**Kick-off: 750 W servo motor, 80 mm frame**

Builders of small gantries, packaging machines and indexing tables keep asking us for a complete axis, and we have the drive but no motor. We need an AC servo motor with a built-in encoder, without brake or gearbox. Plan for 20,000 a year and a factory cost of at most 70 euros.

**Rating.** 750 W: 2.39 N m at 3000 rpm, and 7.17 N m peak. Our 220 V three-phase drive gives 4.5 A continuously and 13.5 A for 3 s.

**Machine interface.** These sizes are fixed:
- 80 mm square flange with four 6.5 mm holes on a 90 mm circle
- spigot 70 h7, 3 mm high
- shaft end 19 h6, its tip 35 mm in front of the mounting face; hubs use the outer 30 mm
- 6 mm key, 25 mm long, and an M5 thread in the shaft end

**Room and mass.** At most 125 mm behind the mounting face, 100 mm across the body including the cable outlet, and 2.6 kg.

**Shaft loads.** 390 N radially at the middle of the shaft end, together with 150 N axially. The bearings should last 15,000 h at 3000 rpm under both.

**Feedback.** At least 17 bits a turn. Turns must still be counted with the machine off, from the drive's battery. The drive supplies 5 V and talks over RS-485.

**Connection.** Two flying leads, with 4-way and 15-way Mini-Universal MATE-N-LOK plugs to suit the harness.

**Environment.** IP65 except at the plugs, with oil mist about. Air up to 40 C, with the motor bolted to an aluminium plate of 250 x 250 x 6 mm. It must also survive cold starts at -20 C.

Layout, materials, processes and suppliers are open. Please show where the margins are thin.

---

## What the numbers ask for

2.39 N m at 314 rad/s is 750 W. At 4.5 A the winding must give 0.53 N m/A. The other hard cases are 7.17 N m for 3 s, 390 N on the overhung shaft, and getting the heat out of a small closed body.

## Fitting the torque into 125 mm

| Choice | Taken | Alternative | Why it loses |
|---|---|---|---|
| Winding | Twelve slots, one coil a tooth, ten poles; end turns 8 mm high | Distributed coils | Crossing end turns need 15 mm or more a side, so the 116 mm body grows to at least 130 mm |
| Stator | One stamped ring, needle-wound | Twelve separate teeth | More copper fits, but twelve segments must be joined and held round; the cost aim decides |
| Housing | Extruded length | Die-cast tube | 1.5 degrees of draft over 81 mm takes 2 mm from a wall that is 2.5 mm at the flats |
| Front bearing | 6004 | 61904 | About a quarter of the 6004's life under the same load |
| Encoder | Magnet and angle sensor | Optical disc | Needs a disc, a light source and close alignment; the cost aim decides |

The stator is 75 mm across inside the 80 mm square. Corner channels in the housing make room for the customer's bolts.

## Winding through a 2.3 mm gap

Each tooth carries 35 turns of 0.75 mm wire, with four coils in series a phase, in star. I expect 35.3 V per 1000 rpm between lines. That gives √3 × 35.3 V × 4.5 A / 104.7 rad/s = 2.63 N m before losses.

The stack is 46 mm long for the sake of this torque. With 43 mm the winding would give 2.46 N m at 4.5 A, which leaves only 0.02 for bearings and seal after iron loss, and about 7.0 N m at 13.5 A, which misses the peak. With 46 mm the peak is 7.0 × 46/43 = 7.49 N m before losses. The 3 mm cost about 0.1 kg and some magnet, steel and copper.

The slot mouths are 2.8 mm wide, and 2.3 mm between the liner edges. A 2 mm needle passes, and finished coils leave it 2.1 mm.

The field alternates at 5 × 50 = 250 Hz. I use 0.35 mm sheet, because 0.5 mm would double the eddy loss: (0.5/0.35)² = 2.04.

Copper loss is 3 × 4.5² × 0.708 ohm = 43 W cold. With 0.15 N m allowed for iron loss, bearings and seal, the rated torque needs (2.39 + 0.15) / 2.63 × 4.5 = 4.35 A, which makes 40 W cold and 40 × 1.39 = 56 W with the copper at 120 C. Epoxy potting fills the slots and carries this heat to the housing. It also buries the ring-shaped board that joins the 24 coil ends.

## Holding a steel core in aluminium

The core is 0.04 mm tight in its bore. If both parts warm equally, the grip is gone after 0.04 / (75 × 11×10⁻⁶) = 48 K. The potting therefore also fills four scallops in the bore and keys the stator there. At peak torque each scallop takes 7.17 / 0.037 / 4 = 48 N. A tighter fit would overload the housing's thin webs at -20 C.

## A rotor without cogging steps

Two cores carry ten magnets each. Twelve slots and ten poles cog every 6 degrees, so the second row is turned by 3. The magnets are glued on their backs between low ribs, and a resin-soaked aramid wrap binds them. The wrap is 45.8 mm across in a 46.5 mm bore, which leaves 0.35 mm of air a side.

Cores and end plates are shrunk onto the shaft.

| Torque path | Load at peak | Available, or stress caused |
|---|---|---|
| Winding at 13.5 A | 7.17 N m | About 7.5 N m, as the iron saturates (estimate) |
| Each core's grip | 3.6 N m | 0.1 × 20 MPa × 1521 mm² × 11 mm = 33 N m |
| Key, in the hub | 755 N | 16 MPa on 48 mm² of flank |
| Shaft at the keyway | 7.17 N m | 10 MPa on a 15.5 mm circle |

## Bearings and the overhung load

The bearing centres are 78.5 mm apart, and the load acts 27.5 mm in front of the first. The front bearing takes 390 × 106 / 78.5 = 527 N, the rear one 137 N. The shaft bends with at most 390 N × 27.5 mm = 10.7 N m. That is 16 MPa on the 19 mm groove, or 64 with a notch factor of 4, and 42CrMo4 bears over 300 in fatigue. The wave washer behind the rear bearing presses the rotor forwards with 80 N, so a pull of 150 N on the shaft puts 230 N on the front bearing. Its equivalent load is then 0.56 × 527 + 1.75 × 230 = 698 N. A 6004 rated at 9.4 kN would last (9400/698)³ million turns, or about 13,600 h, which is a tenth too little. I therefore buy it only from makers who rate it at 9.95 kN or more, though it may cost a little more: (9950/698)³ million turns are about 16,000 h. A push of 150 N leaves only 70 N, and the life is about 37,000 h.

Shoulders and two circlips locate this bearing both ways. The rear 6202 floats against a wave washer, because the housing outgrows the shaft by about 0.07 mm over 78 mm and 80 K.

## Keeping oil mist out

A 20 x 35 x 5 lip seal runs on a 19.9 mm track, which the front bearing passes without touching. O-rings on both registers are squeezed by a fifth. A soft gasket seals the cover, and two squeezed grommets seal the leads. Nitrile suits the oil.

## Pieces and processes at 20,000 a year

| Piece | Material | Process | What it asks of the shape |
|---|---|---|---|
| Housing | 6063-T6 | Extruded, sawn, bored, tapped, anodised | One section throughout; joint faces masked for earth |
| Flange, rear shield | A380 | Die-cast, turned | Ribbed webs, draft, 0.5 mm of stock |
| Laminations | M270-35A | Stamped | Interlocks that clinch in the die |
| Slot liners | PET | Extruded, cut | Constant section |
| End insulators, encoder seat | PBT-GF30 | Moulded | Draft; cored crowns on the insulators |
| Coils | Enamelled copper | Needle-wound | Free path for the needle |
| Connection board, encoder board | FR4 | Etched, routed | Flat; two copper layers on the connection board |
| Rating label | PET | Die-cut | Fits a flat side of the housing |
| Rotor cores | Sintered steel | Pressed, sintered, bore sized | Straight walls |
| Rotor end plates | Stainless 304 | Stamped, bore sized | Flat, non-magnetic |
| Shaft | 42CrMo4 | Turned, milled, ground | Grinding undercuts |
| Encoder hub | Brass | Turned | Non-magnetic |
| Cover, outlet clamp | PA6-GF30 | Moulded | Even walls, one slide in the cover |
| Shaft sleeve | LDPE | Moulded | Draft; gripping ribs that taper off toward the mouth |
| Gasket, grommets | NBR | Die-cut; moulded | Flat; no undercut |

Bearings, seal, O-rings, circlips, magnets, screws, connectors and key are bought.

## Encoder and leads

A 6 mm magnet in the hub faces the sensor board across 2 mm, which leaves room for a thin chip and about 1 mm of air. The board stands on a plastic seat, away from the shield's heat.

The phase wires end in a latching 15 A plug, which reaches the potted board's socket through a window in the shield. The earth has its own lug on the shield. A ferrule crimped on each sheath is 7.4 mm across behind a 6.4 mm hole, so a pull on the lead stops at the cover wall.

## Order of assembly, and what comes apart again

1. Insulate and wind the core, then solder the connection board.
2. Lower the housing over it at 140 C and pot.
3. Shrink plates and cores onto the shaft at 250 C. Glue, wrap and balance only after that.
4. Join rotor, bearings and flange, then slide them in from the front.
5. Add shield, lip seal, encoder, leads and cover.

Two small screws free the outlet clamp, so that the leads can slide, and four M3 screws free the cover. Encoder and leads can then be changed, the leads together with cover and clamp. The rotor comes out forwards with both bearings. The potted stator is replaced together with its housing.

## Check against the brief

| Target | Verdict |
|---|---|
| 2.39 N m, 750 W | To be tested: 2.63 N m less about 0.05 of iron loss leaves 0.19 for bearings and seal; see step 1 below |
| 7.17 N m peak | To be tested: an estimated 7.49 N m at 13.5 A, less 0.05 of iron loss, leaves 0.27 for bearings and seal; see step 1 below |
| Flange, spigot, shaft end | Met as drawn: 80 mm flange, 6.5 mm holes on 90 mm, spigot 70 h7 x 3, key 6 x 25, M5; the shaft is 19 h6 over its outer 30.5 mm |
| 125 mm long, 100 mm wide | Met: 116 and 88.1 mm |
| 2.6 kg | Likely, on an estimate of 2.44 kg, but only 6% under; to be weighed |
| 390 N and 150 N for 15,000 h | Not yet shown when the load pulls: about 16,000 h at the front bearing is a thin margin, and it rests on 80 N from the wave washer; see step 2 below. Met when it pushes: about 37,000 h |
| 17 bits, turns counted | To be tested: the angle sensor is still to be chosen; the lead has a battery pair |
| Drive and harness | Met for the 4-way and 15-way plugs; 5 V and RS-485 have their wires, but the encoder board's circuit is still to be designed |
| IP65, oil mist | To be tested |
| 40 C on the plate | To be tested: winding estimated at 111 to 125 C at the rated torque, and about 5 K hotter at a steady 4.5 A |
| -20 C | To be tested: about 155 MPa estimated in the housing's webs, where 6063-T6 yields at 170 or more |
| 70 euros at 20,000 a year | Not costed; ring stator, extruded housing and magnetic encoder serve it |

Heat is a thin margin too: the polyester liners end at 130 C, which a steady 4.5 A may reach. No sensor watches the winding, so the drive must work its heat out from the current. Unless it is shown to keep the winding below 130 C, the liners must change from PET to PPS. The power plug is rated at 9.5 A continuously and relies on the 3 s limit at peak.

## What comes next

All these steps hold up the motor's release.

1. Measure the torque at both currents, with the lip seal fitted.
2. Check the wave washer's force as fitted: at 90 N instead of 80 the front bearing's life falls to 15,000 h. Anything stronger calls for a softer washer.
3. Choose the angle sensor, design its board's circuit and cost the motor.
4. Weigh the motor, and test its encoder, heat on the plate, cold starts and sealing.

design.py (build123d, millimetres) builds the pieces and their assembly, and ends with product, the parts list, where each made piece names the folder of its shop programs. Its other words: bodies: what moves as one, the first standing still; joins: how the copies of a body hold; joints: a tree, each at 0 in the pose drawn; loose: taken away before the rest moves; flexible: thin and springy; cables: drawn only; order: each copy with the way it comes from, and how far; show: about six seconds of the product at work; stands: false if it is held, hung or bolted down; mounted: what a wall, door or bench holds; set: formed after fitting; in_place: wound, tied or threaded where it sits; yearly: how many are made in a year; spec: the ratings, loads, sizes and flows of such a product; drives: what moves each axis; tools: tool points with their payload; tolerances: datums, sizes and fits that matter, by piece. Part 1 of 2:

FILE: design.py
"""AC servo motor 80 mm flange, 750 W, 2.39 N m at 3000 rpm, ten poles in twelve slots.

In the motor's own frame z runs from the mounting face to the rear, x to the cable outlet and y up.
"""
from functools import cache
from math import copysign, cos, radians, sin, sqrt, tan

from build123d import *


# Standard faces of the 80 mm servo frame: spigot 70 h7, holes on PCD 90, shaft 19 h6, key DIN 6885
FRAME, BODY_L = 80, 116
SPIGOT_D, SPIGOT_H = 70, 3
MOUNT_PCD, MOUNT_D, MOUNT_CHAMFER_D = 90, 6.5, 8.2
SHAFT_D, SHAFT_L = 19, 35
KEY_W, KEY_L, KEYWAY_DEPTH, KEYWAY_W = 6, 25, 3.5, 5.97  # keyway P9
END_THREAD, END_THREAD_L, END_DRILL_L = 5, 15, 18
KEY_ANGLE = 195

# Screws, fits and drafts
PITCH = {3: 0.5, 4: 0.7, 5: 0.8}
CLEARANCE_D = {2.2: 2.5, 3: 3.4, 4: 4.5}
TAPPING, TAPPING_PILOT = 2.2, 1.75
LEAD_IN, MOUTH_CHAMFER, REGISTER_PLAY, BEARING_GRIP = 0.5, 0.3, 0.03, 0.01
CAST_DRAFT, CORE_DRAFT, MOULD_DRAFT, CAST_FILLET = 1.5, 3, 1, 1

# Outline of the body: four flats, with a channel for each mounting bolt
CHANNEL_AT, CHANNEL_R, LOBE_R = 26, 6, 3
SCREW_PCD, TIE_ANGLE, COVER_SCREW_ANGLE = 84, 58, 32
FRONT_M, FRONT_SCREW_L, REAR_M, REAR_SCREW_L = 4, 12, 3, 10
RELIEF_SIDE, RELIEF_FLOOR, RELIEF_R = 16.5, 31, 6
FLANGE_T, SHIELD_T, COVER_L = 9, 6, 20
COVER_Z = BODY_L - COVER_L
SHIELD_Z = COVER_Z - SHIELD_T
HOUSING_L = SHIELD_Z - FLANGE_T

# Bearings 6004 and 6202, circlips DIN 471 and DIN 472, wave washer
FRONT_BORE, FRONT_OD, FRONT_W, FRONT_RING, FRONT_Z = 20, 42, 12, 27, 4
REAR_BORE, REAR_OD, REAR_W, REAR_RING, REAR_Z = 15, 35, 11, 21.4, 83
BORE_CLIP_T, BORE_GROOVE_D, SHAFT_CLIP_T, SHAFT_GROOVE_D, CLIP_PLAY, CLIP_MARGIN = 1.75, 44.5, 1.2, 19, 0.1, 3.85
WAVE_OD, WAVE_ID, WAVE_T, WAVE_ROOM, WAVE_PRELOAD = 34.5, 28.5, 0.4, 1.5, 0.2
FLOAT_PLAY = 0.02

# Lip seal 20 x 35 x 5, with a moulded ring on its face
SEAL_OD, SEAL_W, SEAL_Z, SEAL_RING_D = 35, 5, -2.5, 26.5
# The seal's track lies within 20 h11 of DIN 3760, and the bearing passes clear over it; its ramp stops a hub short of the flange
TRACK_D, HUB_STOP_Z, TRACK_RAMP = 19.9, -4.5, 0.7

# Registers of flange and shield, each with an O-ring squeezed by a fifth
FRONT_REGISTER, REAR_REGISTER, REGISTER_L, REGISTER_WALL = 74, 75, 4, 3.2
CORD, GROOVE_DEPTH, GROOVE_W, GROOVE_AT = 1.5, 1.2, 2, 0.8

# Front flange
FLANGE_CORNER, POCKET_W, POCKET_DEPTH = 5, 8.5, 5.5
RECESS_OD, RECESS_ID = 64, 44.5
FLANGE_WEB, FRONT_BOSS_D, FRONT_BOSS_CHAMFER, FRONT_SHOULDER_D = 3.5, 50, 2.2, 32
FRONT_BOSS_END = FRONT_Z + FRONT_W + BORE_CLIP_T + CLIP_PLAY + CLIP_MARGIN
RIB_T, FLANGE_RIBS, FLANGE_RIB_END = 2.5, 8, 12
CORING_D, CORING_FLOOR, STOCK = 5, 3, 0.5  # corner corings, and machining stock on the castings

# Housing
TIE_THREAD_L, TIE_DRILL_L, VOID_D, BORE_RELIEF_W, BORE_RELIEF_DEPTH = 10, 12.5, 3.6, 1.5, 0.2
# The potting fills four scallops in the bore, which key the stator against the peak torque
SCALLOP_D, SCALLOP_W, SCALLOP_DEPTH, SCALLOP_Z, SCALLOP_ANGLE = 16, 4, 1.5, 20.5, 20

# A dowel ISO 2338 clocks the flange and the shield on the housing
DOWEL_AT, DOWEL_D, DOWEL_L, DOWEL_IN, DOWEL_DRILL, DOWEL_PLAY, DOWEL_ROOM = (37.5, 17.8), 2, 8, 5, 1.8, 0.1, 4

# Rear shield
SHIELD_EAR = 3
PILOT_D, PILOT_H, SHIELD_WEB, REAR_BOSS_D, REAR_BOSS_L, TAIL_HOLE = 67, 2, 2.5, 42, 7.5, 22
EARTH_ANGLE, EARTH_M, SEAT_M, INNER_SCREW_L, BOSS_AT, BOSS_WALL = 180, 4, 3, 8, 27, 1.7
SEAT_ANGLES, POST_ANGLES = (45, 235), (60, 170, 300)  # uneven, so that the encoder's seat and board fit one way only
SHIELD_RIB_ANGLES = (0, 135, 270, 315, EARTH_ANGLE, *SEAT_ANGLES)
PLATFORM = SHIELD_T + PILOT_H
PLATFORM_Z = SHIELD_Z + PLATFORM

# Stator core: one ring, wound through its slot openings by a 2 mm needle
SLOTS, STATOR_OD, STATOR_BORE, STACK_L, STACK_Z, SHEET = 12, 75, 46.5, 46, 28, 0.35
TOOTH_W, TIP_BACK, TOOTH_ROOT, SLOT_FLOOR, SLOT_OPENING, SLOT_R, TIP_R = 6, STATOR_BORE / 2 + 1, 34.5, 34.6, 2.8, 0.6, 0.35
SHRINK_FIT, INDEX_D = 0.04, 2  # a carbide die's blank in a seat H6; the housing's webs stay elastic down to -20 C
INTERLOCK_AT, INTERLOCK_D, INTERLOCK_H, INTERLOCK_GRIP, INTERLOCK_COUNT = 34, 2, 0.18, 0.01, 6  # at the root of every second tooth
LAYERS = round(STACK_L / SHEET)
LAYER_PITCH = (STACK_L - SHEET) / (LAYERS - 1)  # the stack is pressed to its length
STACK_END, STACK_MID = STACK_Z + STACK_L, STACK_Z + STACK_L / 2

# Winding: 35 turns a tooth in nested layers, four coils a phase in star; between lines 1.42 ohm cold and 35.3 V per 1000 rpm warm
WIRE_D, WIRE_PITCH, HEAD_PITCH = 0.75, 0.84, 0.94  # room for IEC 60317-13 grade 2 wire, 0.834 over its enamel at most
LAYER_ROWS = ((9, 0), (0, 9.5), (9.5, 1), (4, 9), (9, 8.5))  # each layer's first and last row, counted from the tooth's tip
CORNER_STEP = WIRE_PITCH / 4
LEAD_AT, LEAD_ANGLES, LEAD_R, LEAD_NOTCH_W = 35, (0, 13), 0.9, 0.85  # start and finish

# Insulation and potting
LINER_T, LINER_OVER, LINER_OPENING, CROWN_R = 0.5, 2.3, 2.3, 1
CROWN_W, CROWN_H = TOOTH_W + 2 * LINER_T, LINER_OVER + CROWN_R
INSULATOR_ID, INSULATOR_OD, WALL_ID, CHEEK_T, CHEEK_W, CHEEK_H, LINER_LEAD_IN = 46.6, 73.6, 68.6, 0.9, 9.6, 5.2, 5
PIN_AT, PIN_COUNT, PIN_D, PIN_TIP_D, PIN_TIP_L, PIN_HEAD_D, PIN_HEAD_H = 35.4, 6, 1.4, 0.8, 1, 2.4, 0.6
GATE_FLAT, GATE_ANGLE = 0.7, (LEAD_ANGLES[1] - 360 / SLOTS) / 2  # keeps the gate's vestige off the housing's bore, between two coil ends
END_TURN_H = CROWN_H + len(LAYER_ROWS) * HEAD_PITCH
MANDREL_TAPER, POTTING_CAP_ID, POTTING_COVER, POTTING_CHAMFER = 0.05, 44, 1, 3.6

# Connection board, and the phase plug that reaches it through a window in the shield
BOARD_T, RING_OD, RING_ID, LEAD_PROUD = 1.6, 74.4, 46, 0.6
PIN_HOLE_D, LEAD_HOLE_D = PIN_D + 0.2, 1.4
PHASE_AT, PHASE_ANGLE, STATOR_ANGLE, WINDOW_W, WINDOW_L = 26.8, 90, 84, 8.4, 24
PHASE_PITCH, PHASE_PIN_D, PHASE_BODY, PHASE_SOCKET_H, PHASE_PLUG_H, LATCH_W = 5, 1.2, (6.4, 16), 12, 8, 3
PHASE_WIRE_D, SIGNAL_WIRE_D = 1.8, 0.9
RING_Z = STACK_END + END_TURN_H
LEAD_TIP = STACK_L / 2 + END_TURN_H + BOARD_T + LEAD_PROUD

# Earth lug DIN 46234 and its serrated washer
LUG_D, LUG_HOLE, LUG_T, LUG_BARREL_D, LUG_BARREL_AT, LUG_L, WASHER_T = 8, 4.3, 0.8, 3.4, 7, 12, 0.5

# Rotor: two cores, each with a row of bread-loaf magnets, staggered by half a cogging period
POLES, CORE_D, CORE_BORE, STAGGER = 10, 39.5, 22, 3
MAGNET_T, MAGNET_EDGE, MAGNET_RIB_W, MAGNET_RIB_H, GLUE, MAGNET_END_PLAY = 3, 2.4, 1.2, 0.6, 0.05, 0.4
WRAP_T, PLATE_T, CORE_GRIP = 0.15, 2, 0.035  # a shrink fit H6/p6; cores and plates go on at 250 C
CORE_L = STACK_L / 2
PUTTY_D, PUTTY_H, PUTTY_AT = 6, 1.5, 18
CREST_R = CORE_D / 2 + MAGNET_T
PLATE_D = 2 * CREST_R

# Shaft inside the motor
COLLAR_D, SHOULDER_D, TAIL_D, TAIL_Z, TAIL_END = 25, 19, 8, 95, 102
FLAT_DEPTH, FLAT_L, UNDERCUT_W, UNDERCUT_DEPTH, CENTRE_R, DRILL_POINT = 0.5, 4.5, 1.3, 0.25, 1.5, 31

# Encoder
HUB_D, HUB_L, HUB_BORE_L, HUB_VENT, SET_SCREW_M, SET_SCREW_L, SET_SCREW_Z = 15, 10.5, 7.2, 5, 3, 4, 5
TARGET_D, TARGET_T, TARGET_POCKET_D = 6, 2.5, 6.1
SEAT_OD, SEAT_H, SEAT_WALL, SEAT_LIP, SEAT_PILOT_H, SEAT_HOLE, SEAT_EAR_W = 43, 9.5, 2.2, 1.2, 1.5, 18, 8
ENCODER_D, POST_AT, POST_D, BOARD_SCREW_L = 40, 16.5, 5.6, 6.5
SOCKET_AT, SOCKET_SIZE, MOUTH_SIZE, MOUTH_Z = 15, (4.05, 12, 4.25), (3.2, 10, 2.6), 1.9  # JST GH, 7 ways
BOARD_PLUG_L, CONTACT_PITCH, PLUG_NOSE = 5.7, 1.25, SOCKET_SIZE[0] / 2 - MOUTH_SIZE[0]
ENCODER_Z = PLATFORM_Z + SEAT_H

# Encoder cover
COVER_EAR, NOTCH_L, COVER_EDGE_R = 3.2, 3.5, 2.5
COVER_WALL, COVER_SIDE, COVER_RIB_T, LOBE_LEDGE, PILOT_PLAY = 2, 2.6, 1.4, 0.3, 0.2
GASKET_T, GASKET_W, GASKET_ROOM, SKIRT_T = 3, 2.7, 2.3, 0.9  # 40 Shore A, squeezed behind the cover's skirt
LIMITER_D, LIMITER_GRIP = 4.8, 0.1  # sleeves in the ears bear the screws' 0.7 N m

# Cable outlet on the far side, 88.1 over all
OUTLET_H, OUTLET_REAR_H, OUTLET_NOSE, OUTLET_RIDGE, OUTLET_W, OUTLET_Z = 8.1, 6.5, 0.8, 9.5, 33, 13.5
CABLE_D, CABLE_Y, CLAMP_SCREW_Y, CLAMP_EAR, CLAMP_SCREW_L, CLAMP_POCKET_W = 6, 4.7, 11.9, 4, 9.5, 4.8
GROMMET_D, GROMMET_BORE, GROMMET_NOSE_D, GROMMET_BODY, GROMMET_CONE, GROMMET_SQUEEZE = 8.3, 5.7, 7, 3.5, 1.4, 0.9
FERRULE_D, FERRULE_L = 7.4, 5
NOSE_CORING_AT, NOSE_CORING_W = 5.5, 4.4
LABEL_SIZE = (50, 30, 0.1)

# Mini-Universal MATE-N-LOK plugs and the sleeve over the key
PLUG_PITCH, TOWER_W, TOWER_L, PLUG_BODY_L, SHELL_L = 4.14, 3.6, 9, 11, 19
SHELL_CLIP, SHELL_RIM, SHELL_PROUD = 7, 2.5, 1.5
SLEEVE_WALL, SLEEVE_L, SLEEVE_DRAFT, SLEEVE_PLAY = 0.9, 29.5, 0.5, 0.1
SLEEVE_TIP_R, HOOD_R, HOOD_TIP_R = 1, 0.5, 0.3  # inside
# Inside sections at tip and mouth: reach away from the key, reach toward it, half width, and where it is widest
SLEEVE_TIP, SLEEVE_MOUTH = (SHAFT_D / 2 + SLEEVE_PLAY, 12, 9.7, 0.2), (9.9, 12.8, 10.4, 1.5)
SLEEVE_RIB_ANGLES, SLEEVE_RIB_R, SLEEVE_RIB_L, SLEEVE_GRIP = (80, 180, 280), 1, 12, 0.2

UP = (Align.CENTER, Align.CENTER, Align.MIN)
DOWN = (Align.CENTER, Align.CENTER, Align.MAX)
FLIP = Rot(180, 0, 0)


def turned(point, angle):
    x, y, a = *point, radians(angle)
    return x * cos(a) - y * sin(a), x * sin(a) + y * cos(a)


def polar(radius, angle):
    return turned((radius, 0), angle)


def square_pattern(pcd, angle):
    return [polar(pcd / 2, angle + 90 * k) for k in range(4)]


def lean(height, draft):
    return height * tan(radians(draft))


def at_height(points, z):
    return [(*p, z) for p in points]


MOUNT_HOLES = square_pattern(MOUNT_PCD, 45)
TIE_HOLES = square_pattern(SCREW_PCD, TIE_ANGLE)
COVER_HOLES = square_pattern(SCREW_PCD, COVER_SCREW_ANGLE)
SEAT_HOLES = [polar(BOSS_AT, a) for a in SEAT_ANGLES]
POST_HOLES = [polar(POST_AT, a) for a in POST_ANGLES]
EARTH_HOLE = polar(BOSS_AT, EARTH_ANGLE)
SCALLOPS = square_pattern(FRONT_REGISTER + 2 * SCALLOP_DEPTH - SCALLOP_D, SCALLOP_ANGLE)
PHASE_PINS = [(0, k * PHASE_PITCH) for k in (-1, 0, 1)]


# ---------------------------------------------------------------- shared sketches

def profile(corners, plane=Plane.XZ):
    """A closed outline through (x, y) or (x, y, corner radius); on XZ it is a half section to revolve."""
    with BuildSketch(plane) as sketch:
        with BuildLine():
            Polyline([c[:2] for c in corners], close=True)
        make_face()
        for x, y, radius in (c for c in corners if len(c) == 3):
            fillet(sketch.vertices().sort_by_distance((x, y, 0))[0], radius)
    return sketch.sketch


def body_corners():
    quarter = [(FRAME / 2, CHANNEL_AT, LOBE_R), (CHANNEL_AT, CHANNEL_AT, CHANNEL_R), (CHANNEL_AT, FRAME / 2, LOBE_R)]
    return [(*turned((x, y), 90 * k), r) for k in range(4) for x, y, r in quarter]


def reliefs(angle, z=0):
    """Room for the screw heads on four of the eight lobes."""
    size = 2 * RELIEF_SIDE
    x, y = (RELIEF_FLOOR, RELIEF_SIDE) if angle < 45 else (RELIEF_SIDE, RELIEF_FLOOR)
    with BuildSketch(Plane.XY.offset(z)) as sketch:
        with PolarLocations(0, 4), Locations((x + size / 2, y + size / 2)):
            RectangleRounded(size, size, RELIEF_R)
    return sketch.sketch


def sealed_outline(inset):
    """The body's outline inside all eight screws."""
    with BuildSketch() as sketch:
        add(profile(body_corners(), Plane.XY))
        add(reliefs(TIE_ANGLE), mode=Mode.SUBTRACT)
        add(reliefs(COVER_SCREW_ANGLE), mode=Mode.SUBTRACT)
        offset(amount=-inset - CAST_FILLET)
        offset(amount=CAST_FILLET)
    return sketch.sketch


def circles(points, diameter, plane):
    with BuildSketch(plane) as sketch:
        with Locations(*points):
            Circle(diameter / 2)
    return sketch.sketch


def annulus(outside, inside, z=0):
    with BuildSketch(Plane.XY.offset(z)) as sketch:
        Circle(outside / 2)
        Circle(inside / 2, mode=Mode.SUBTRACT)
    return sketch.sketch


def drafted(sketch, height, angle):
    """The sketch extruded along z, its sides leaning in by that angle."""
    with BuildPart() as prisms:
        for face in sketch.faces():
            prism = Solid.extrude(face, (0, 0, height))
            add(prism.draft(prism.faces().sort_by(Axis.Z)[1:-1], Plane(face.center(), z_dir=(0, 0, height)), angle))
    return prisms.part


def ribs(angles, inside, outside, z):
    with BuildSketch(Plane.XY.offset(z)) as sketch:
        with Locations(*[Rot(0, 0, a) * Pos((inside + outside) / 2, 0) for a in angles]):
            Rectangle(outside - inside, RIB_T)
    return sketch.sketch


# ---------------------------------------------------------------- front flange

FLANGE_REGISTER_R = (FRONT_REGISTER - REGISTER_PLAY) / 2
FLANGE_REGISTER_END = FLANGE_T + REGISTER_L
FLANGE_FRONT = [(RECESS_OD / 2 - 2, -SPIGOT_H), (SPIGOT_D / 2 - LEAD_IN, -SPIGOT_H), (SPIGOT_D / 2, LEAD_IN - SPIGOT_H),
                (SPIGOT_D / 2, 0), (0.7 * FRAME, 0)]
FLANGE_REAR = [(FRONT_REGISTER / 2 - REGISTER_WALL - 2, FLANGE_REGISTER_END), (FLANGE_REGISTER_R - LEAD_IN, FLANGE_REGISTER_END),
               (FLANGE_REGISTER_R, FLANGE_REGISTER_END - LEAD_IN), (FLANGE_REGISTER_R, FLANGE_T), (0.7 * FRAME, FLANGE_T)]
SEAL_SEAT = [(RECESS_ID / 2 + 2, SEAL_Z), (SEAL_OD / 2 + LEAD_IN, SEAL_Z), (SEAL_OD / 2, SEAL_Z + 2 * LEAD_IN),
             (SEAL_OD / 2, SEAL_Z + SEAL_W), (FRONT_SHOULDER_D / 2, SEAL_Z + SEAL_W)]
FRONT_SEAT = [(FRONT_BOSS_D / 2 + 1, FRONT_BOSS_END), (FRONT_OD / 2 + LEAD_IN, FRONT_BOSS_END), (FRONT_OD / 2, FRONT_BOSS_END - LEAD_IN),
              (FRONT_OD / 2, FRONT_Z), (FRONT_SHOULDER_D / 2, FRONT_Z)]
FLANGE_PARTING = FLANGE_T + STOCK


def mount_hole_cores():
    with BuildPart() as cores:
        extrude(circles(MOUNT_HOLES, MOUNT_D - STOCK, Plane.XY.offset(FLANGE_PARTING)), -FLANGE_PARTING - STOCK, taper=CORE_DRAFT)
    return cores.part


@cache
def flange_casting():
    nose, boss_face, boss_end, rim_end = -SPIGOT_H - STOCK, SEAL_Z - STOCK, FRONT_BOSS_END + STOCK, FLANGE_REGISTER_END + STOCK
    seal_r, seal_floor = SEAL_OD / 2 - STOCK, SEAL_Z + SEAL_W - STOCK
    seat_r, seat_floor, shoulder_r = FRONT_OD / 2 - STOCK, FRONT_Z + STOCK, FRONT_SHOULDER_D / 2 - STOCK
    rim_in, rim_out, spigot_r = FRONT_REGISTER / 2 - REGISTER_WALL, FRONT_REGISTER / 2 + STOCK, SPIGOT_D / 2 + STOCK
    slope, seal_slope, seat_slope = lean(SPIGOT_H, 2 * CORE_DRAFT), lean(SEAL_W / 2, CORE_DRAFT), lean(FRONT_W / 2, CORE_DRAFT)
    with BuildPart() as casting:
        with BuildSketch(Plane.XY.offset(FLANGE_PARTING), mode=Mode.PRIVATE) as plate:
            RectangleRounded(FRAME, FRAME, FLANGE_CORNER)
        add(drafted(plate.sketch, -FLANGE_PARTING - STOCK, CAST_DRAFT))
        Hole(SPIGOT_D / 2)
        revolve(profile([
            (spigot_r + slope, -STOCK), (spigot_r, nose), (RECESS_OD / 2 + slope, nose), (RECESS_OD / 2, 0, CAST_FILLET),
            (RECESS_ID / 2, 0, CAST_FILLET), (RECESS_ID / 2 - slope, boss_face), (seal_r + seal_slope, boss_face),
            (seal_r - seal_slope, seal_floor, STOCK), (shoulder_r, seal_floor), (shoulder_r + slope / 2, seat_floor),
            (seat_r - seat_slope, seat_floor, CAST_FILLET), (seat_r + seat_slope, boss_end),
            (FRONT_BOSS_D / 2 - FRONT_BOSS_CHAMFER, boss_end), (FRONT_BOSS_D / 2, boss_end - FRONT_BOSS_CHAMFER),
            (FRONT_BOSS_D / 2 + lean(boss_end - FLANGE_WEB, CAST_DRAFT), FLANGE_WEB, CAST_FILLET),
            (rim_in - lean(rim_end - FLANGE_WEB, CORE_DRAFT), FLANGE_WEB, CAST_FILLET), (rim_in, rim_end), (rim_out, rim_end),
            (rim_out + slope, FLANGE_PARTING)]), Axis.Z)
        add(drafted(ribs(range(0, 360, 360 // FLANGE_RIBS), FRONT_BOSS_D / 2 - 1, rim_in + 1, FLANGE_RIB_END),
                    FLANGE_WEB - FLANGE_RIB_END - STOCK, -CORE_DRAFT))
        # Screw pockets, each open to its nearest edge
        with BuildSketch(Plane.XY.offset(POCKET_DEPTH), mode=Mode.PRIVATE) as pockets:
            with PolarLocations(0, 4), Locations(TIE_HOLES[0]), Locations((0, POCKET_W / 2)):
                SlotCenterToCenter(POCKET_W, POCKET_W, rotation=90)
        add(drafted(pockets.sketch, -POCKET_DEPTH - 2 * STOCK, -CAST_DRAFT), mode=Mode.SUBTRACT)
        extrude(circles(COVER_HOLES, CORING_D, Plane.XY.offset(FLANGE_PARTING)), CORING_FLOOR - FLANGE_PARTING,
                taper=CORE_DRAFT, mode=Mode.SUBTRACT)
        add(mount_hole_cores(), mode=Mode.SUBTRACT)
    return casting.part


def make_front_flange():
    with BuildPart() as flange:
        add(flange_casting())
        revolve(profile(FLANGE_FRONT + FLANGE_REAR[::-1] + FRONT_SEAT + SEAL_SEAT[::-1]), Axis.Z, mode=Mode.INTERSECT)
        extrude(annulus(FRAME, FRONT_REGISTER - 2 * GROOVE_DEPTH, FLANGE_T + GROOVE_AT), GROOVE_W, mode=Mode.SUBTRACT)
        extrude(annulus(BORE_GROOVE_D, FRONT_BORE, FRONT_Z + FRONT_W), BORE_CLIP_T + CLIP_PLAY, mode=Mode.SUBTRACT)
        with Locations(*MOUNT_HOLES), Locations(FLIP):
            CounterSinkHole(MOUNT_D / 2, MOUNT_CHAMFER_D / 2, counter_sink_angle=90)
        with Locations(*TIE_HOLES):
            Hole(CLEARANCE_D[FRONT_M] / 2)
        with Locations((*DOWEL_AT, FLANGE_T)):
            Hole((DOWEL_D + DOWEL_PLAY) / 2, DOWEL_ROOM)
    return flange.part


# ---------------------------------------------------------------- housing

STATOR_STOP = STACK_Z - FLANGE_T
HOUSING_BORE = [(REAR_REGISTER / 2 + LEAD_IN, HOUSING_L), (REAR_REGISTER / 2, HOUSING_L - 2 * LEAD_IN), (REAR_REGISTER / 2, STATOR_STOP),
                (FRONT_REGISTER / 2, STATOR_STOP), (FRONT_REGISTER / 2, 2 * LEAD_IN), (FRONT_REGISTER / 2 + LEAD_IN, 0)]


def housing_section(bore):
    with BuildSketch() as section:
        add(profile(body_corners(), Plane.XY))
        Circle(bore / 2, mode=Mode.SUBTRACT)
        with Locations(*COVER_HOLES):
            Circle(VOID_D / 2, mode=Mode.SUBTRACT)
    return section.sketch


def make_housing():
    with BuildPart() as housing:
        extrude(housing_section(STATOR_BORE), HOUSING_L)
        revolve(profile([(0, HOUSING_L), *HOUSING_BORE, (0, 0)]), Axis.Z, mode=Mode.SUBTRACT)
        extrude(annulus(REAR_REGISTER + 2 * BORE_RELIEF_DEPTH, STATOR_BORE, STATOR_STOP), BORE_RELIEF_W, mode=Mode.SUBTRACT)
        extrude(circles(SCALLOPS, SCALLOP_D, Plane.XY.offset(SCALLOP_Z - FLANGE_T)), SCALLOP_W, mode=Mode.SUBTRACT)
        for z, thread, facing in ((0, FRONT_M, FLIP), (HOUSING_L, REAR_M, Location())):
            with Locations(*at_height(TIE_HOLES, z)), Locations(facing):
                Hole((thread - PITCH[thread]) / 2, TIE_DRILL_L)
                CounterSinkHole(thread / 2, thread / 2 + MOUTH_CHAMFER, TIE_THREAD_L, 90)
            with Locations((*DOWEL_AT, z)), Locations(facing):
                Hole(DOWEL_DRILL / 2, DOWEL_IN + 1)
                CounterSinkHole(DOWEL_D / 2, DOWEL_D / 2 + MOUTH_CHAMFER, DOWEL_IN, 90)
    return housing.part


def make_rating_label():
    with BuildPart() as label:
        with BuildSketch():
            RectangleRounded(*LABEL_SIZE[:2], LOBE_R)
        extrude(amount=LABEL_SIZE[2])
    return label.part


# ---------------------------------------------------------------- rear shield

SHIELD_REGISTER_R = (REAR_REGISTER - REGISTER_PLAY) / 2
REAR_SEAT_R, REAR_FLOOR = (REAR_OD + FLOAT_PLAY) / 2, REAR_Z + REAR_W + WAVE_ROOM - SHIELD_Z
SHIELD_FRONT = [(REAR_REGISTER / 2 - REGISTER_WALL - 2, -REGISTER_L), (SHIELD_REGISTER_R - LEAD_IN, -REGISTER_L),
                (SHIELD_REGISTER_R, LEAD_IN - REGISTER_L), (SHIELD_REGISTER_R, 0), (0.6 * FRAME, 0)]
SHIELD_REAR = [(TAIL_HOLE / 2, PLATFORM), (PILOT_D / 2 - LEAD_IN, PLATFORM), (PILOT_D / 2, PLATFORM - LEAD_IN),
               (PILOT_D / 2, SHIELD_T), (0.6 * FRAME, SHIELD_T)]
REAR_SEAT = [(REAR_BOSS_D / 2 + 1, -REAR_BOSS_L), (REAR_SEAT_R + LEAD_IN, -REAR_BOSS_L), (REAR_SEAT_R, LEAD_IN - REAR_BOSS_L),
             (REAR_SEAT_R, REAR_FLOOR), (TAIL_HOLE / 2, REAR_FLOOR)]
SHIELD_THREADS = [(REAR_M, COVER_HOLES, SHIELD_T), (SEAT_M, SEAT_HOLES, PLATFORM), (EARTH_M, [EARTH_HOLE], PLATFORM)]


def plug_window():
    with BuildPart() as window:
        with BuildSketch(Plane.XY.offset(PLATFORM + STOCK)):
            with Locations(Rot(0, 0, PHASE_ANGLE) * Pos(PHASE_AT, 0)):
                SlotOverall(WINDOW_L, WINDOW_W, rotation=90)
        extrude(amount=-PLATFORM, taper=-CORE_DRAFT)
    return window.part


@cache
def shield_casting():
    top, land, web, boss_end, rim_end = PLATFORM + STOCK, SHIELD_T + STOCK, PLATFORM - SHIELD_WEB, -REAR_BOSS_L - STOCK, -REGISTER_L - STOCK
    seat_r, floor, hole_r = REAR_OD / 2 - STOCK, REAR_FLOOR - STOCK, TAIL_HOLE / 2 - STOCK
    rim_in, rim_out, pilot_r = REAR_REGISTER / 2 - REGISTER_WALL, REAR_REGISTER / 2 + STOCK, PILOT_D / 2 + STOCK
    slope, seat_slope = lean(REGISTER_L, CORE_DRAFT), lean(REAR_W / 2, CORE_DRAFT)
    with BuildPart() as casting:
        add(drafted(profile(body_corners(), Plane.XY.offset(-STOCK)), land + STOCK, CAST_DRAFT))
        add(drafted(reliefs(TIE_ANGLE, SHIELD_EAR), SHIELD_T, -CAST_DRAFT), mode=Mode.SUBTRACT)
        Hole(pilot_r + 1)
        revolve(profile([
            (rim_out + slope, -STOCK), (rim_out, rim_end), (rim_in, rim_end), (rim_in - slope, 0), (rim_in - SHIELD_WEB - 1, web, CAST_FILLET),
            (REAR_BOSS_D / 2 + lean(web - boss_end, CAST_DRAFT), web, CAST_FILLET), (REAR_BOSS_D / 2, boss_end),
            (seat_r + seat_slope, boss_end), (seat_r - seat_slope, floor, CAST_FILLET), (hole_r + slope, floor), (hole_r, top),
            (pilot_r, top), (pilot_r + slope, land), (pilot_r + 2, land)]), Axis.Z)
        add(drafted(ribs(SHIELD_RIB_ANGLES, REAR_BOSS_D / 2 - 1, rim_in + 1, 1), SHIELD_T - 1, -CORE_DRAFT))
        for holes, thread in ((SEAT_HOLES, SEAT_M), ([EARTH_HOLE], EARTH_M)):
            add(drafted(circles(holes, thread + 2 * BOSS_WALL, Plane.XY), SHIELD_T, -CORE_DRAFT))
        add(plug_window(), mode=Mode.SUBTRACT)
    return casting.part


def make_rear_shield():
    with BuildPart() as shield:
        add(shield_casting())
        revolve(profile(SHIELD_FRONT + SHIELD_REAR[::-1] + REAR_SEAT[::-1]), Axis.Z, mode=Mode.INTERSECT)
        extrude(annulus(FRAME, REAR_REGISTER - 2 * GROOVE_DEPTH, -GROOVE_AT), -GROOVE_W, mode=Mode.SUBTRACT)
        with Locations(*TIE_HOLES):
            Hole(CLEARANCE_D[REAR_M] / 2)
        for thread, holes, z in SHIELD_THREADS:
            with Locations(*at_height(holes, z)):
                CounterSinkHole(thread / 2, thread / 2 + MOUTH_CHAMFER, counter_sink_angle=90)
        with Locations(DOWEL_AT):
            Hole((DOWEL_D + DOWEL_PLAY) / 2)
    return shield.part


# ---------------------------------------------------------------- stator

def slot_wall(inset, opening):
    """One slot about the x axis: from its opening, behind one tooth's tip, round the floor and back behind the next."""
    half, side, radius = 180 / SLOTS, TOOTH_W / 2 + inset, SLOT_R - inset / 2
    floor_x, floor_y = polar(SLOT_FLOOR, half)
    fall = (TOOTH_ROOT - floor_x) / (floor_y - TOOTH_W / 2)
    root = TOOTH_ROOT - inset * (fall + sqrt(1 + fall ** 2))
    middle = (root + fall * side) / (cos(radians(half)) + fall * sin(radians(half)))
    neck = (TIP_BACK + inset - opening / 2 * sin(radians(half))) / cos(radians(half))
    flank = [(neck, -opening / 2), *[(*turned((x, side), -half), radius) for x in (TIP_BACK + inset, root)]]
    return [*flank, (middle, 0, radius), *[(x, -y, *rest) for x, y, *rest in flank[::-1]]]


def slot_outline():
    """The slot as punched, with its way in from the bore."""
    (first, *wall, last), mouth = slot_wall(0, SLOT_OPENING), STATOR_BORE / 2 - 1
    return [(mouth, first[1]), (*first, TIP_R), *wall, (*last, TIP_R), (mouth, last[1])]


def slots(outline, z=0):
    with BuildSketch(Plane.XY.offset(z)) as sketch:
        slot = profile(outline, Plane.XY)
        with PolarLocations(0, SLOTS, 180 / SLOTS):
            add(slot)
    return sketch.sketch


LINER_BACK, LINER_FACE = slot_wall(0, LINER_OPENING), slot_wall(LINER_T, LINER_OPENING)
PIN_HOLES = [polar(PIN_AT, (LEAD_ANGLES[1] + 360 / SLOTS) / 2 + 360 / PIN_COUNT * k) for k in range(PIN_COUNT)]
RING_TERMINALS = [turned((PHASE_AT, y), PHASE_ANGLE - STATOR_ANGLE) for _, y in PHASE_PINS]
INDEX_NOTCHES = square_pattern(STATOR_OD, 0)
INTERLOCKS = [polar(INTERLOCK_AT, 360 / INTERLOCK_COUNT * k) for k in range(INTERLOCK_COUNT)]


def stator_outline():
    with BuildSketch() as outline:
        add(annulus(STATOR_OD + SHRINK_FIT, STATOR_BORE))
        add(slots(slot_outline()), mode=Mode.SUBTRACT)
        with Locations(*INDEX_NOTCHES):
            Circle(INDEX_D / 2, mode=Mode.SUBTRACT)
    return outline.sketch


def make_stator_lamination():
    """Half-sheared interlocks: the die clinches each peg in the pit of the sheet before."""
    with BuildPart() as lamination:
        extrude(stator_outline(), SHEET)
        extrude(circles(INTERLOCKS, INTERLOCK_D + INTERLOCK_GRIP, Plane.XY), -INTERLOCK_H)
        extrude(circles(INTERLOCKS, INTERLOCK_D, Plane.XY.offset(SHEET)), -INTERLOCK_H, mode=Mode.SUBTRACT)
    return lamination.part


def make_stator_end_lamination():
    """The first sheet has holes in place of interlocks, which parts one stack from the next in the die."""
    with BuildPart() as lamination:
        extrude(stator_outline(), SHEET)
        with Locations(*INTERLOCKS):
            Hole(INTERLOCK_D / 2)
    return lamination.part


def make_slot_liner():
    """Its edges stand over the tips of the teeth, so that the wire meets no bare steel on its way in."""
    with BuildPart() as liner:
        extrude(profile(LINER_BACK + LINER_FACE[::-1], Plane.XY), STACK_L + 2 * LINER_OVER, dir=(0, 0, 1))
    return liner.part


def coil_ends(tooth):
    """Start and finish of the coil on that tooth."""
    return [polar(LEAD_AT, angle + 360 / SLOTS * tooth) for angle in LEAD_ANGLES]


def lead_notches(z):
    with BuildSketch(Plane.XY.offset(z)) as sketch:
        for angle in LEAD_ANGLES:
            with PolarLocations(LEAD_AT - LEAD_R, SLOTS, angle):
                SlotCenterToCenter(2 * LEAD_R, LEAD_NOTCH_W)
    return sketch.sketch


@cache
def make_front_insulator():
    """A ring that covers the core's end and takes the liners' cuffs; each tooth has a crown between its cheek and the outer wall."""
    length, slope, cheek = TOOTH_ROOT - TIP_BACK, lean(END_TURN_H - LINER_OVER, MOULD_DRAFT), TIP_BACK + LINER_T - CORNER_STEP
    with BuildPart() as tooth:
        extrude(profile([(-CROWN_W / 2, LINER_OVER), (CROWN_W / 2, LINER_OVER), (CROWN_W / 2, CROWN_H, 0.9 * CROWN_R),
                         (-CROWN_W / 2, CROWN_H, 0.9 * CROWN_R)], Plane.YZ.offset(cheek)), length)
        with Locations((cheek, 0, LINER_OVER)):
            Box(CHEEK_T, CHEEK_W, CHEEK_H - LINER_OVER, align=(Align.MAX, Align.CENTER, Align.MIN))
    with BuildPart() as insulator:
        revolve(profile([(INSULATOR_ID / 2, 0), (INSULATOR_OD / 2, 0), (INSULATOR_OD / 2, LINER_OVER), (INSULATOR_OD / 2 - slope, END_TURN_H),
                         (WALL_ID / 2 + slope, END_TURN_H), (WALL_ID / 2, LINER_OVER), (INSULATOR_ID / 2, LINER_OVER)]), Axis.Z)
        add(drafted(slots(slot_outline(), LINER_OVER), -LINER_OVER, -LINER_LEAD_IN), mode=Mode.SUBTRACT)
        with PolarLocations(0, SLOTS):
            add(tooth.part)
        with BuildSketch():
            with PolarLocations(TIP_BACK + length / 2, SLOTS):
                SlotOverall(length - 1, TOOTH_W / 2)
        extrude(amount=2 * CROWN_R, taper=CORE_DRAFT, mode=Mode.SUBTRACT)
        flat = INSULATOR_OD / 2 - GATE_FLAT
        extrude(profile([(flat, 0), (FRAME, 0), (FRAME, END_TURN_H), (flat - slope, END_TURN_H), (flat, LINER_OVER)],
                        Plane.XZ.rotated((0, 0, GATE_ANGLE))), FRAME, both=True, mode=Mode.SUBTRACT)
    return insulator.part


def pinned_insulator(pin_l):
    with BuildPart() as insulator:
        add(make_front_insulator())
        extrude(lead_notches(CROWN_H), END_TURN_H, taper=-MOULD_DRAFT / 2, mode=Mode.SUBTRACT)
        extrude(circles(PIN_HOLES, PIN_D, Plane.XY.offset(END_TURN_H)), pin_l)
    return insulator.part


def make_rear_insulator():
    """The same, with notches that hold the coil ends right up to the connection board, and pins that are melted over it."""
    with BuildPart() as insulator:
        add(pinned_insulator(BOARD_T))
        extrude(circles(PIN_HOLES, PIN_HEAD_D, Plane.XY.offset(END_TURN_H + BOARD_T)), PIN_HEAD_H)
    return insulator.part


def wire_place(layer, row):
    """How far along the tooth a wire lies, how far beside it, and how far from the stack's middle it crosses an end."""
    return (TIP_BACK + LINER_T + (row + 0.5) * WIRE_PITCH, CROWN_W / 2 + (0.5 + layer * cos(radians(30))) * WIRE_PITCH,
            STACK_L / 2 + CROWN_H + (layer + 0.5) * HEAD_PITCH)


def coil_corners():
    """The wire's path as (corner, bend radius, step along the tooth in that bend); it moves on by half a row over each end of the tooth."""
    runs = [(layer, first + (k if last > first else -k) / 2)
            for layer, (first, last) in enumerate(LAYER_ROWS) for k in range(round(2 * abs(last - first)) + 1)]
    (start, finish), (x, _, z), step = coil_ends(0), wire_place(*runs[0]), -CORNER_STEP
    corners = [((*start, LEAD_TIP), 0, 0), ((*start, z), LEAD_R, 0), ((x - step, 0, z), LEAD_R, 0)]
    for k, ((layer, row), (next_layer, next_row)) in enumerate(zip(runs, runs[1:] + runs[-1:])):
        way, (x, y, z) = 1 if k % 2 else -1, wire_place(layer, row)
        onward, radius = (x, way * y, way * wire_place(next_layer, row)[2]), y - CROWN_W / 2 + CROWN_R
        corners.append(((x - step, way * y, -way * z), radius, step))
        if next_row == row:  # it bows aside and back as it climbs to the next layer
            corners.append((onward, radius + HEAD_PITCH, step))
            step = -step
        else:
            step = copysign(CORNER_STEP, next_row - row) if abs(next_row - row) < 1 else 0
            corners.append((onward, radius, step))
    crown = STACK_L / 2 + CROWN_H
    corners[-1:] = [((x, y, crown), LEAD_R, 0), ((*finish, crown + 2 * LEAD_R), LEAD_R, 0), ((*finish, LEAD_TIP), 0, 0)]
    return [(Vector(corner), radius, Vector(step, 0, 0)) for corner, radius, step in corners]


def coil_bends():
    """Each bend as (where it begins, where it ends, heading before, heading after, radius)."""
    corners, bends = coil_corners(), []
    for (last, _, last_step), (corner, radius, step), (following, *_) in zip(corners, corners[1:], corners[2:]):
        before, after = (corner - last - last_step).normalized(), (following - corner - step).normalized()
        setback = lean(radius, before.get_angle(after) / 2)
        bends.append((corner - before * setback, corner + step + after * setback, before, after, radius))
    return bends


def make_coil():
    here, finish = at_height(coil_ends(0), LEAD_TIP)
    with BuildPart() as coil:
        with BuildLine() as wire:
            for begin, end, before, after, radius in coil_bends():
                Line(here, begin)
                axis = before.cross(after)
                if rise := round((end - begin).dot(axis), 3):
                    corner = Helix(WIRE_PITCH, CORNER_STEP, radius, lefthand=rise < 0, mode=Mode.PRIVATE)
                    add(Plane(begin + after * radius, -after, axis * rise) * corner)
                else:
                    TangentArc(begin, end, tangent=before)
                here = end
            Line(here, finish)
        sweep(circles(coil_ends(0)[:1], WIRE_D, Plane.XY.offset(LEAD_TIP)), wire.wire(), is_frenet=True)
    return coil.part


def make_connection_board():
    with BuildPart() as board:
        extrude(annulus(RING_OD, RING_ID), BOARD_T)
        with Locations(*PIN_HOLES):
            Hole(PIN_HOLE_D / 2)
        with Locations(*RING_TERMINALS, *[p for tooth in range(SLOTS) for p in coil_ends(tooth)]):
            Hole(LEAD_HOLE_D / 2)
    return board.part


def phase_towers(z):
    """Two bevelled corners on each tower key the plug."""
    with BuildSketch(Plane.XY.offset(z)) as sketch:
        with Locations(*PHASE_PINS):
            Rectangle(TOWER_W, TOWER_W)
        chamfer(sketch.vertices().group_by(Axis.X)[0], 0.8)
        with Locations(*PHASE_PINS):
            Circle(PHASE_PIN_D / 2, mode=Mode.SUBTRACT)
    return sketch.sketch


def make_phase_socket():
    barb = [(0, -4), (0.5, -4), (0.5, -3.6), (0, -2)]
    with BuildPart() as socket:
        extrude(profile([(PHASE_BODY[1] / 2 + y, PHASE_SOCKET_H + z) for y, z in barb], Plane.YZ), LATCH_W / 2, both=True)
        mirror(about=Plane.XZ)
        Box(*PHASE_BODY, PHASE_SOCKET_H, align=UP)
        extrude(phase_towers(PHASE_SOCKET_H), -TOWER_L, mode=Mode.SUBTRACT)
        extrude(circles(PHASE_PINS, PHASE_PIN_D, Plane.XY), -BOARD_T - LEAD_PROUD)
    return socket.part


def make_phase_plug():
    """Its body stands on the socket's mouth, with a latch at each end."""
    latch = [(0.6, -5.5), (0, -4.4), (0, -4), (0.6, -4), (0.6, 2), (0, 2), (0, 3.2), (0.6, 3.2), (1.4, 7.5), (2.4, 7.5), (1.6, 3), (1.6, -5.5)]
    with BuildPart() as plug:
        extrude(profile([(PHASE_BODY[1] / 2 + y, z) for y, z in latch], Plane.YZ), LATCH_W / 2, both=True)
        mirror(about=Plane.XZ)
        Box(*PHASE_BODY, PHASE_PLUG_H, align=UP)
        extrude(phase_towers(0), -TOWER_L)
        chamfer(plug.edges().group_by(Axis.Z)[0], MOUTH_CHAMFER)
    return plug.part


def winding_room():
    """What one coil and its tooth's cheeks take up; resin between turns and in small gaps counts in the mass but is not drawn"""
    with BuildPart() as room:
        for layer, rows in enumerate(LAYER_ROWS):
            x, y, z = wire_place(layer, min(rows) - 0.5)
            climbs = layer + 1 < len(LAYER_ROWS) and LAYER_ROWS[layer + 1][0] != rows[1]
            with BuildSketch(Plane.YZ.offset(x)):
                RectangleRounded(2 * y + WIRE_PITCH, 2 * (z + climbs * WIRE_PITCH) + HEAD_PITCH, CROWN_R + layer * WIRE_PITCH / 2)
            extrude(amount=TOOTH_ROOT - x)
        with Locations((TIP_BACK + LINER_T, 0)):
            Box(CHEEK_W / 2, CHEEK_W, STACK_L + 2 * CHEEK_H, align=(Align.MAX, Align.CENTER, Align.CENTER))
    return room.part


def make_potting():
    """Epoxy cast under vacuum in the housing: it fills the slots, leads the winding's heat out and buries every live joint.
    Its bore narrows all the way from front to rear, as the mandrel does."""
    half_l, bore, front, rear = STACK_L / 2, STATOR_BORE / 2, FRONT_REGISTER / 2, REAR_REGISTER / 2
    cuff, top, cap, wall_in, wall_out = half_l + LINER_OVER, half_l + END_TURN_H, LEAD_TIP + POTTING_COVER, WALL_ID / 2, INSULATOR_OD / 2
    nose, mouth, room = -top - POTTING_COVER, bore + MANDREL_TAPER, winding_room()
    in_slot = [(INSULATOR_ID / 2, -LINER_OPENING / 2), *LINER_FACE, (INSULATOR_ID / 2, LINER_OPENING / 2)]
    over_wall = [(bore, cuff), (wall_in, cuff), (wall_in, top), (wall_out, top), (wall_out, half_l)]
    with BuildPart() as potting:
        extrude(slots(in_slot, -cuff), 2 * cuff, dir=(0, 0, 1))
        revolve(profile([*[(r, -z) for r, z in over_wall], (front, -half_l), (front, nose), (mouth + POTTING_CHAMFER, nose),
                         (mouth, nose + POTTING_CHAMFER)]), Axis.Z)
        revolve(profile([*over_wall, (rear, half_l), (rear, cap), (POTTING_CAP_ID / 2, cap), (POTTING_CAP_ID / 2, top - POTTING_COVER),
                         (bore - MANDREL_TAPER, top - POTTING_COVER)]), Axis.Z)
        with BuildSketch(Plane.XY.offset(SCALLOP_Z - STACK_MID)):
            add(circles([turned(p, -STATOR_ANGLE) for p in SCALLOPS], SCALLOP_D, Plane.XY))
            Circle(wall_out, mode=Mode.SUBTRACT)
        extrude(amount=SCALLOP_W)
        with PolarLocations(0, SLOTS):
            add(room, mode=Mode.SUBTRACT)
        extrude(annulus(RING_OD, RING_ID, top), BOARD_T, mode=Mode.SUBTRACT)
        extrude(lead_notches(half_l + CROWN_H), END_TURN_H - CROWN_H, mode=Mode.SUBTRACT)
        leads = [p for tooth in range(SLOTS) for p in coil_ends(tooth)]
        for points, diameter, height in ((leads, LEAD_HOLE_D, BOARD_T + LEAD_PROUD), (PIN_HOLES, PIN_HEAD_D, BOARD_T + PIN_HEAD_H),
                                         (RING_TERMINALS, LEAD_HOLE_D, -LEAD_PROUD)):
            extrude(circles(points, diameter, Plane.XY.offset(top)), height, mode=Mode.SUBTRACT)
        with Locations(Rot(0, 0, PHASE_ANGLE - STATOR_ANGLE) * Pos(PHASE_AT, 0, top)):
            Box(*PHASE_BODY, PHASE_SOCKET_H, align=UP, mode=Mode.SUBTRACT)
    return potting.part


# ---------------------------------------------------------------- rotor

FRONT_JOURNAL, REAR_JOURNAL, CORE_SEAT = FRONT_BORE + BEARING_GRIP, REAR_BORE + BEARING_GRIP, CORE_BORE + CORE_GRIP
COLLAR_Z, CORE_SEAT_Z, CORE_SEAT_END = FRONT_Z + FRONT_W, STACK_Z - PLATE_T, STACK_END + PLATE_T
TRACK_END = FRONT_Z - UNDERCUT_W
SHAFT_FRONT = [(SHAFT_D / 2 - 1, -SHAFT_L), (SHAFT_D / 2, 1 - SHAFT_L), (SHAFT_D / 2, HUB_STOP_Z), (TRACK_D / 2, HUB_STOP_Z + TRACK_RAMP),
               (TRACK_D / 2, TRACK_END), (FRONT_JOURNAL / 2, FRONT_Z), (FRONT_JOURNAL / 2, COLLAR_Z), (COLLAR_D / 2, COLLAR_Z),
               (COLLAR_D / 2, CORE_SEAT_Z)]
SHAFT_REAR = [(TAIL_D / 2 - LEAD_IN, TAIL_END), ((TAIL_D - FLOAT_PLAY) / 2, TAIL_END - LEAD_IN), ((TAIL_D - FLOAT_PLAY) / 2, TAIL_Z),
              (REAR_BORE / 2 - LEAD_IN, TAIL_Z), (REAR_JOURNAL / 2, TAIL_Z - 1), (REAR_JOURNAL / 2, REAR_Z), (SHOULDER_D / 2, REAR_Z),
              (SHOULDER_D / 2, CORE_SEAT_END + 1), (CORE_BORE / 2 - LEAD_IN, CORE_SEAT_END + 1), (CORE_SEAT / 2, CORE_SEAT_END),
              (CORE_SEAT / 2, CORE_SEAT_Z)]
# Root diameter and start of the circlip groove and the two grinding undercuts
SHAFT_GROOVES = [(SHAFT_GROOVE_D, TRACK_END), (FRONT_BORE - 2 * UNDERCUT_DEPTH, COLLAR_Z - UNDERCUT_W),
                 (REAR_BORE - 2 * UNDERCUT_DEPTH, REAR_Z)]
KEYWAY_FLOOR = SHAFT_D / 2 - KEYWAY_DEPTH


def key_outline(width, plane):
    """Square at the shaft's tip and round at the other end."""
    with BuildSketch(plane) as sketch:
        SlotOverall(2 * KEY_L, width, rotation=90)
        Rectangle(2 * width, 2 * KEY_L, align=(Align.CENTER, Align.MIN), mode=Mode.INTERSECT)
    return sketch.sketch


def make_shaft():
    drill_r, thread_end, drill_end = (END_THREAD - PITCH[END_THREAD]) / 2, END_THREAD_L - SHAFT_L, END_DRILL_L - SHAFT_L
    with BuildPart() as shaft:
        revolve(profile([*SHAFT_FRONT, *SHAFT_REAR[::-1], (CENTRE_R, TAIL_END), (0, TAIL_END - CENTRE_R),
                         (0, drill_end + lean(drill_r, DRILL_POINT)), (drill_r, drill_end), (drill_r, thread_end),
                         (END_THREAD / 2, thread_end), (END_THREAD / 2, LEAD_IN - SHAFT_L),
                         (END_THREAD / 2 + LEAD_IN, -SHAFT_L)]), Axis.Z)
        for root, z in SHAFT_GROOVES:
            extrude(annulus(COLLAR_D, root, z), UNDERCUT_W, mode=Mode.SUBTRACT)
        extrude(key_outline(KEYWAY_W, Plane((KEYWAY_FLOOR, 0, -SHAFT_L), x_dir=(0, 1, 0), z_dir=(1, 0, 0))), KEY_W, mode=Mode.SUBTRACT)
        with Locations((TAIL_D - FLAT_DEPTH, 0, TAIL_END)):
            Box(TAIL_D, TAIL_D, FLAT_L, align=DOWN, mode=Mode.SUBTRACT)
    return shaft.part

def make_key():
    with BuildPart() as key:
        extrude(key_outline(KEY_W, Plane.YZ), KEY_W)
        chamfer([e for f in key.faces().filter_by(Axis.X) for e in f.edges()], 0.3)
    return key.part


def rotor_outline():
    with BuildSketch() as outline:
        Circle(CORE_D / 2)
        with PolarLocations(CORE_D / 2, POLES, 180 / POLES):
            Rectangle(2 * MAGNET_RIB_H, MAGNET_RIB_W)
    return outline.sketch


def make_rotor_core(bore=CORE_BORE):
    """The yoke of one row: each magnet is bonded by its whole back between two ribs. Their flux is steady here, so it is solid."""
    with BuildPart() as core:
        extrude(rotor_outline(), CORE_L)
        Hole(bore / 2)
        with Locations(Location(), Pos(0, 0, CORE_L) * FLIP):
            Cone(CORE_BORE / 2 + LEAD_IN, CORE_BORE / 2, LEAD_IN, align=UP, mode=Mode.SUBTRACT)
    return core.part


def make_magnet():
    """Magnetised on the finished rotor, north and south outward in turn."""
    beside_rib = MAGNET_RIB_W / 2 + GLUE
    (x0, y0), (x1, y1) = [turned((sqrt(r ** 2 - beside_rib ** 2), -beside_rib), 180 / POLES) for r in (CORE_D / 2, CORE_D / 2 + MAGNET_EDGE)]
    with BuildPart() as magnet:
        with BuildSketch():
            with BuildLine():
                ThreePointArc((x0, y0), (CORE_D / 2, 0), (x0, -y0))
                Line((x0, -y0), (x1, -y1))
                ThreePointArc((x1, -y1), (CREST_R, 0), (x1, y1))
                Line((x1, y1), (x0, y0))
            make_face()
        extrude(amount=CORE_L - MAGNET_END_PLAY)
    return magnet.part


def make_rotor_wrap():
    """Wound wet over the magnets and on over both end plates, whose grip on the shaft fades as they warm."""
    with BuildPart() as wrap:
        extrude(annulus(PLATE_D + 2 * WRAP_T, PLATE_D), STACK_L + 2 * PLATE_T)
    return wrap.part


def make_end_plate():
    with BuildPart() as plate:
        extrude(annulus(PLATE_D, CORE_BORE), PLATE_T)
    return plate.part


def make_balance_putty():
    with BuildPart() as putty:
        Cylinder(PUTTY_D / 2, PUTTY_H, align=UP)
        fillet(putty.edges().sort_by(Axis.Z)[-1], 0.8 * PUTTY_H)
    return putty.part


def sleeve_section(sizes, wall, z):
    away, toward, half_width, widest = sizes
    with BuildSketch(Plane.XY.offset(z)) as section:
        with BuildLine():
            for reach, start in ((toward - widest, -90), (away + widest, 90)):
                EllipticalCenterArc((widest, 0), reach + wall, half_width + wall, start, arc_size=180)
        make_face()
    return section.sketch


def sleeve_body(wall):
    """A nearly round cup; a low hood over the key fades out before the mouth."""
    gap = wall + SLEEVE_PLAY
    with BuildSketch(Plane.XY.offset(-wall)) as over_key:
        RectangleRounded(KEYWAY_FLOOR + KEY_W + gap, KEY_W + 2 * gap, HOOD_R + wall, align=(Align.MIN, Align.CENTER))
    with BuildPart() as hood:
        add(drafted(over_key.sketch, SLEEVE_L + wall, -SLEEVE_DRAFT))
        fillet(hood.edges().group_by(Axis.Z)[0], HOOD_TIP_R + wall)
    with BuildPart() as body:
        loft([sleeve_section(SLEEVE_TIP, wall, -wall), sleeve_section(SLEEVE_MOUTH, wall, SLEEVE_L)], ruled=True)
        fillet(body.edges().group_by(Axis.Z)[0], SLEEVE_TIP_R + wall)
        add(hood.part)
    return body.part


def make_shaft_sleeve():
    """Three ribs grip the shaft; they taper off toward the mouth."""
    with BuildPart() as bore:
        add(sleeve_body(0))
        with Locations(*[polar(SHAFT_D / 2 - SLEEVE_GRIP + SLEEVE_RIB_R, a) for a in SLEEVE_RIB_ANGLES]):
            Cone(SLEEVE_RIB_R, SLEEVE_RIB_R - lean(SLEEVE_RIB_L, MOULD_DRAFT), SLEEVE_RIB_L, align=UP, mode=Mode.SUBTRACT)
    with BuildPart() as sleeve:
        add(sleeve_body(SLEEVE_WALL))
        add(bore.part, mode=Mode.SUBTRACT)
    return sleeve.part


# ---------------------------------------------------------------- encoder

HUB_BORE = [(TAIL_D / 2 + LEAD_IN, 0), (TAIL_D / 2, LEAD_IN), (TAIL_D / 2, HUB_BORE_L)]


def make_encoder_hub():
    pocket_r, pocket_z = TARGET_POCKET_D / 2, HUB_L - TARGET_T
    with BuildPart() as hub:
        revolve(profile([*HUB_BORE, (HUB_VENT / 2, HUB_BORE_L), (HUB_VENT / 2, pocket_z), (pocket_r, pocket_z), (pocket_r, HUB_L),
                         (HUB_D / 2 - LEAD_IN, HUB_L), (HUB_D / 2, HUB_L - LEAD_IN), (HUB_D / 2, LEAD_IN), (HUB_D / 2 - LEAD_IN, 0)]), Axis.Z)
        extrude(circles([(0, SET_SCREW_Z)], SET_SCREW_M, Plane.YZ), HUB_D, mode=Mode.SUBTRACT)
    return hub.part


def seat_through_holes():
    with BuildPart() as holes:
        floor = Plane.XY.offset(SEAT_WALL)
        extrude(circles([(0, 0)], SEAT_HOLE, floor), -SEAT_WALL - SEAT_PILOT_H, taper=MOULD_DRAFT)
        extrude(circles(SEAT_HOLES, CLEARANCE_D[SEAT_M], floor), -SEAT_WALL)
    return holes.part


def make_encoder_seat():
    """A cup that centres the board on the shield's bore and keeps the shield's heat from it."""
    with BuildPart() as seat:
        extrude(circles([(0, 0)], SEAT_OD, Plane.XY), SEAT_H + SEAT_LIP, taper=MOULD_DRAFT)
        with BuildSketch():
            with Locations(*[Rot(0, 0, a) * Pos(BOSS_AT - SEAT_EAR_W / 2, 0) for a in SEAT_ANGLES]):
                SlotCenterToCenter(SEAT_EAR_W, SEAT_EAR_W)
        extrude(amount=SEAT_WALL, taper=MOULD_DRAFT)
        extrude(circles([(0, 0)], TAIL_HOLE - PILOT_PLAY / 2, Plane.XY), -SEAT_PILOT_H)
        chamfer(seat.edges().group_by(Axis.Z)[0], LEAD_IN)
        ledge = Plane.XY.offset(SEAT_H)
        extrude(circles([(0, 0)], ENCODER_D + PILOT_PLAY, ledge), SEAT_LIP, mode=Mode.SUBTRACT)
        extrude(circles([(0, 0)], SEAT_OD - 2 * SEAT_WALL, ledge), SEAT_WALL - SEAT_H, taper=MOULD_DRAFT, mode=Mode.SUBTRACT)
        with BuildSketch(Plane.XY.offset(SEAT_WALL)):
            with Locations(*[Rot(0, 0, a) * Pos(POST_AT, 0) for a in POST_ANGLES]):
                Circle(POST_D / 2)
                Rectangle(ENCODER_D / 2 - POST_AT, POST_D, align=(Align.MIN, Align.CENTER))
        extrude(amount=SEAT_H - SEAT_WALL, taper=MOULD_DRAFT)
        extrude(circles(POST_HOLES, TAPPING_PILOT, ledge), -BOARD_SCREW_L, mode=Mode.SUBTRACT)
        add(seat_through_holes(), mode=Mode.SUBTRACT)
    return seat.part


def make_encoder_board():
    with BuildPart() as board:
        Cylinder(ENCODER_D / 2, BOARD_T, align=UP)
        with Locations(*POST_HOLES):
            Hole(CLEARANCE_D[TAPPING] / 2)
    return board.part


def make_board_plug():
    """Its nose is at the origin; the rib on top keys it."""
    with BuildPart() as plug:
        Box(BOARD_PLUG_L, *MOUTH_SIZE[1:], align=(Align.MIN, Align.CENTER, Align.CENTER))
        Box(BOARD_PLUG_L, 4, MOUTH_SIZE[2] / 2 + 0.6, align=(Align.MIN, Align.CENTER, Align.MIN))
    return plug.part
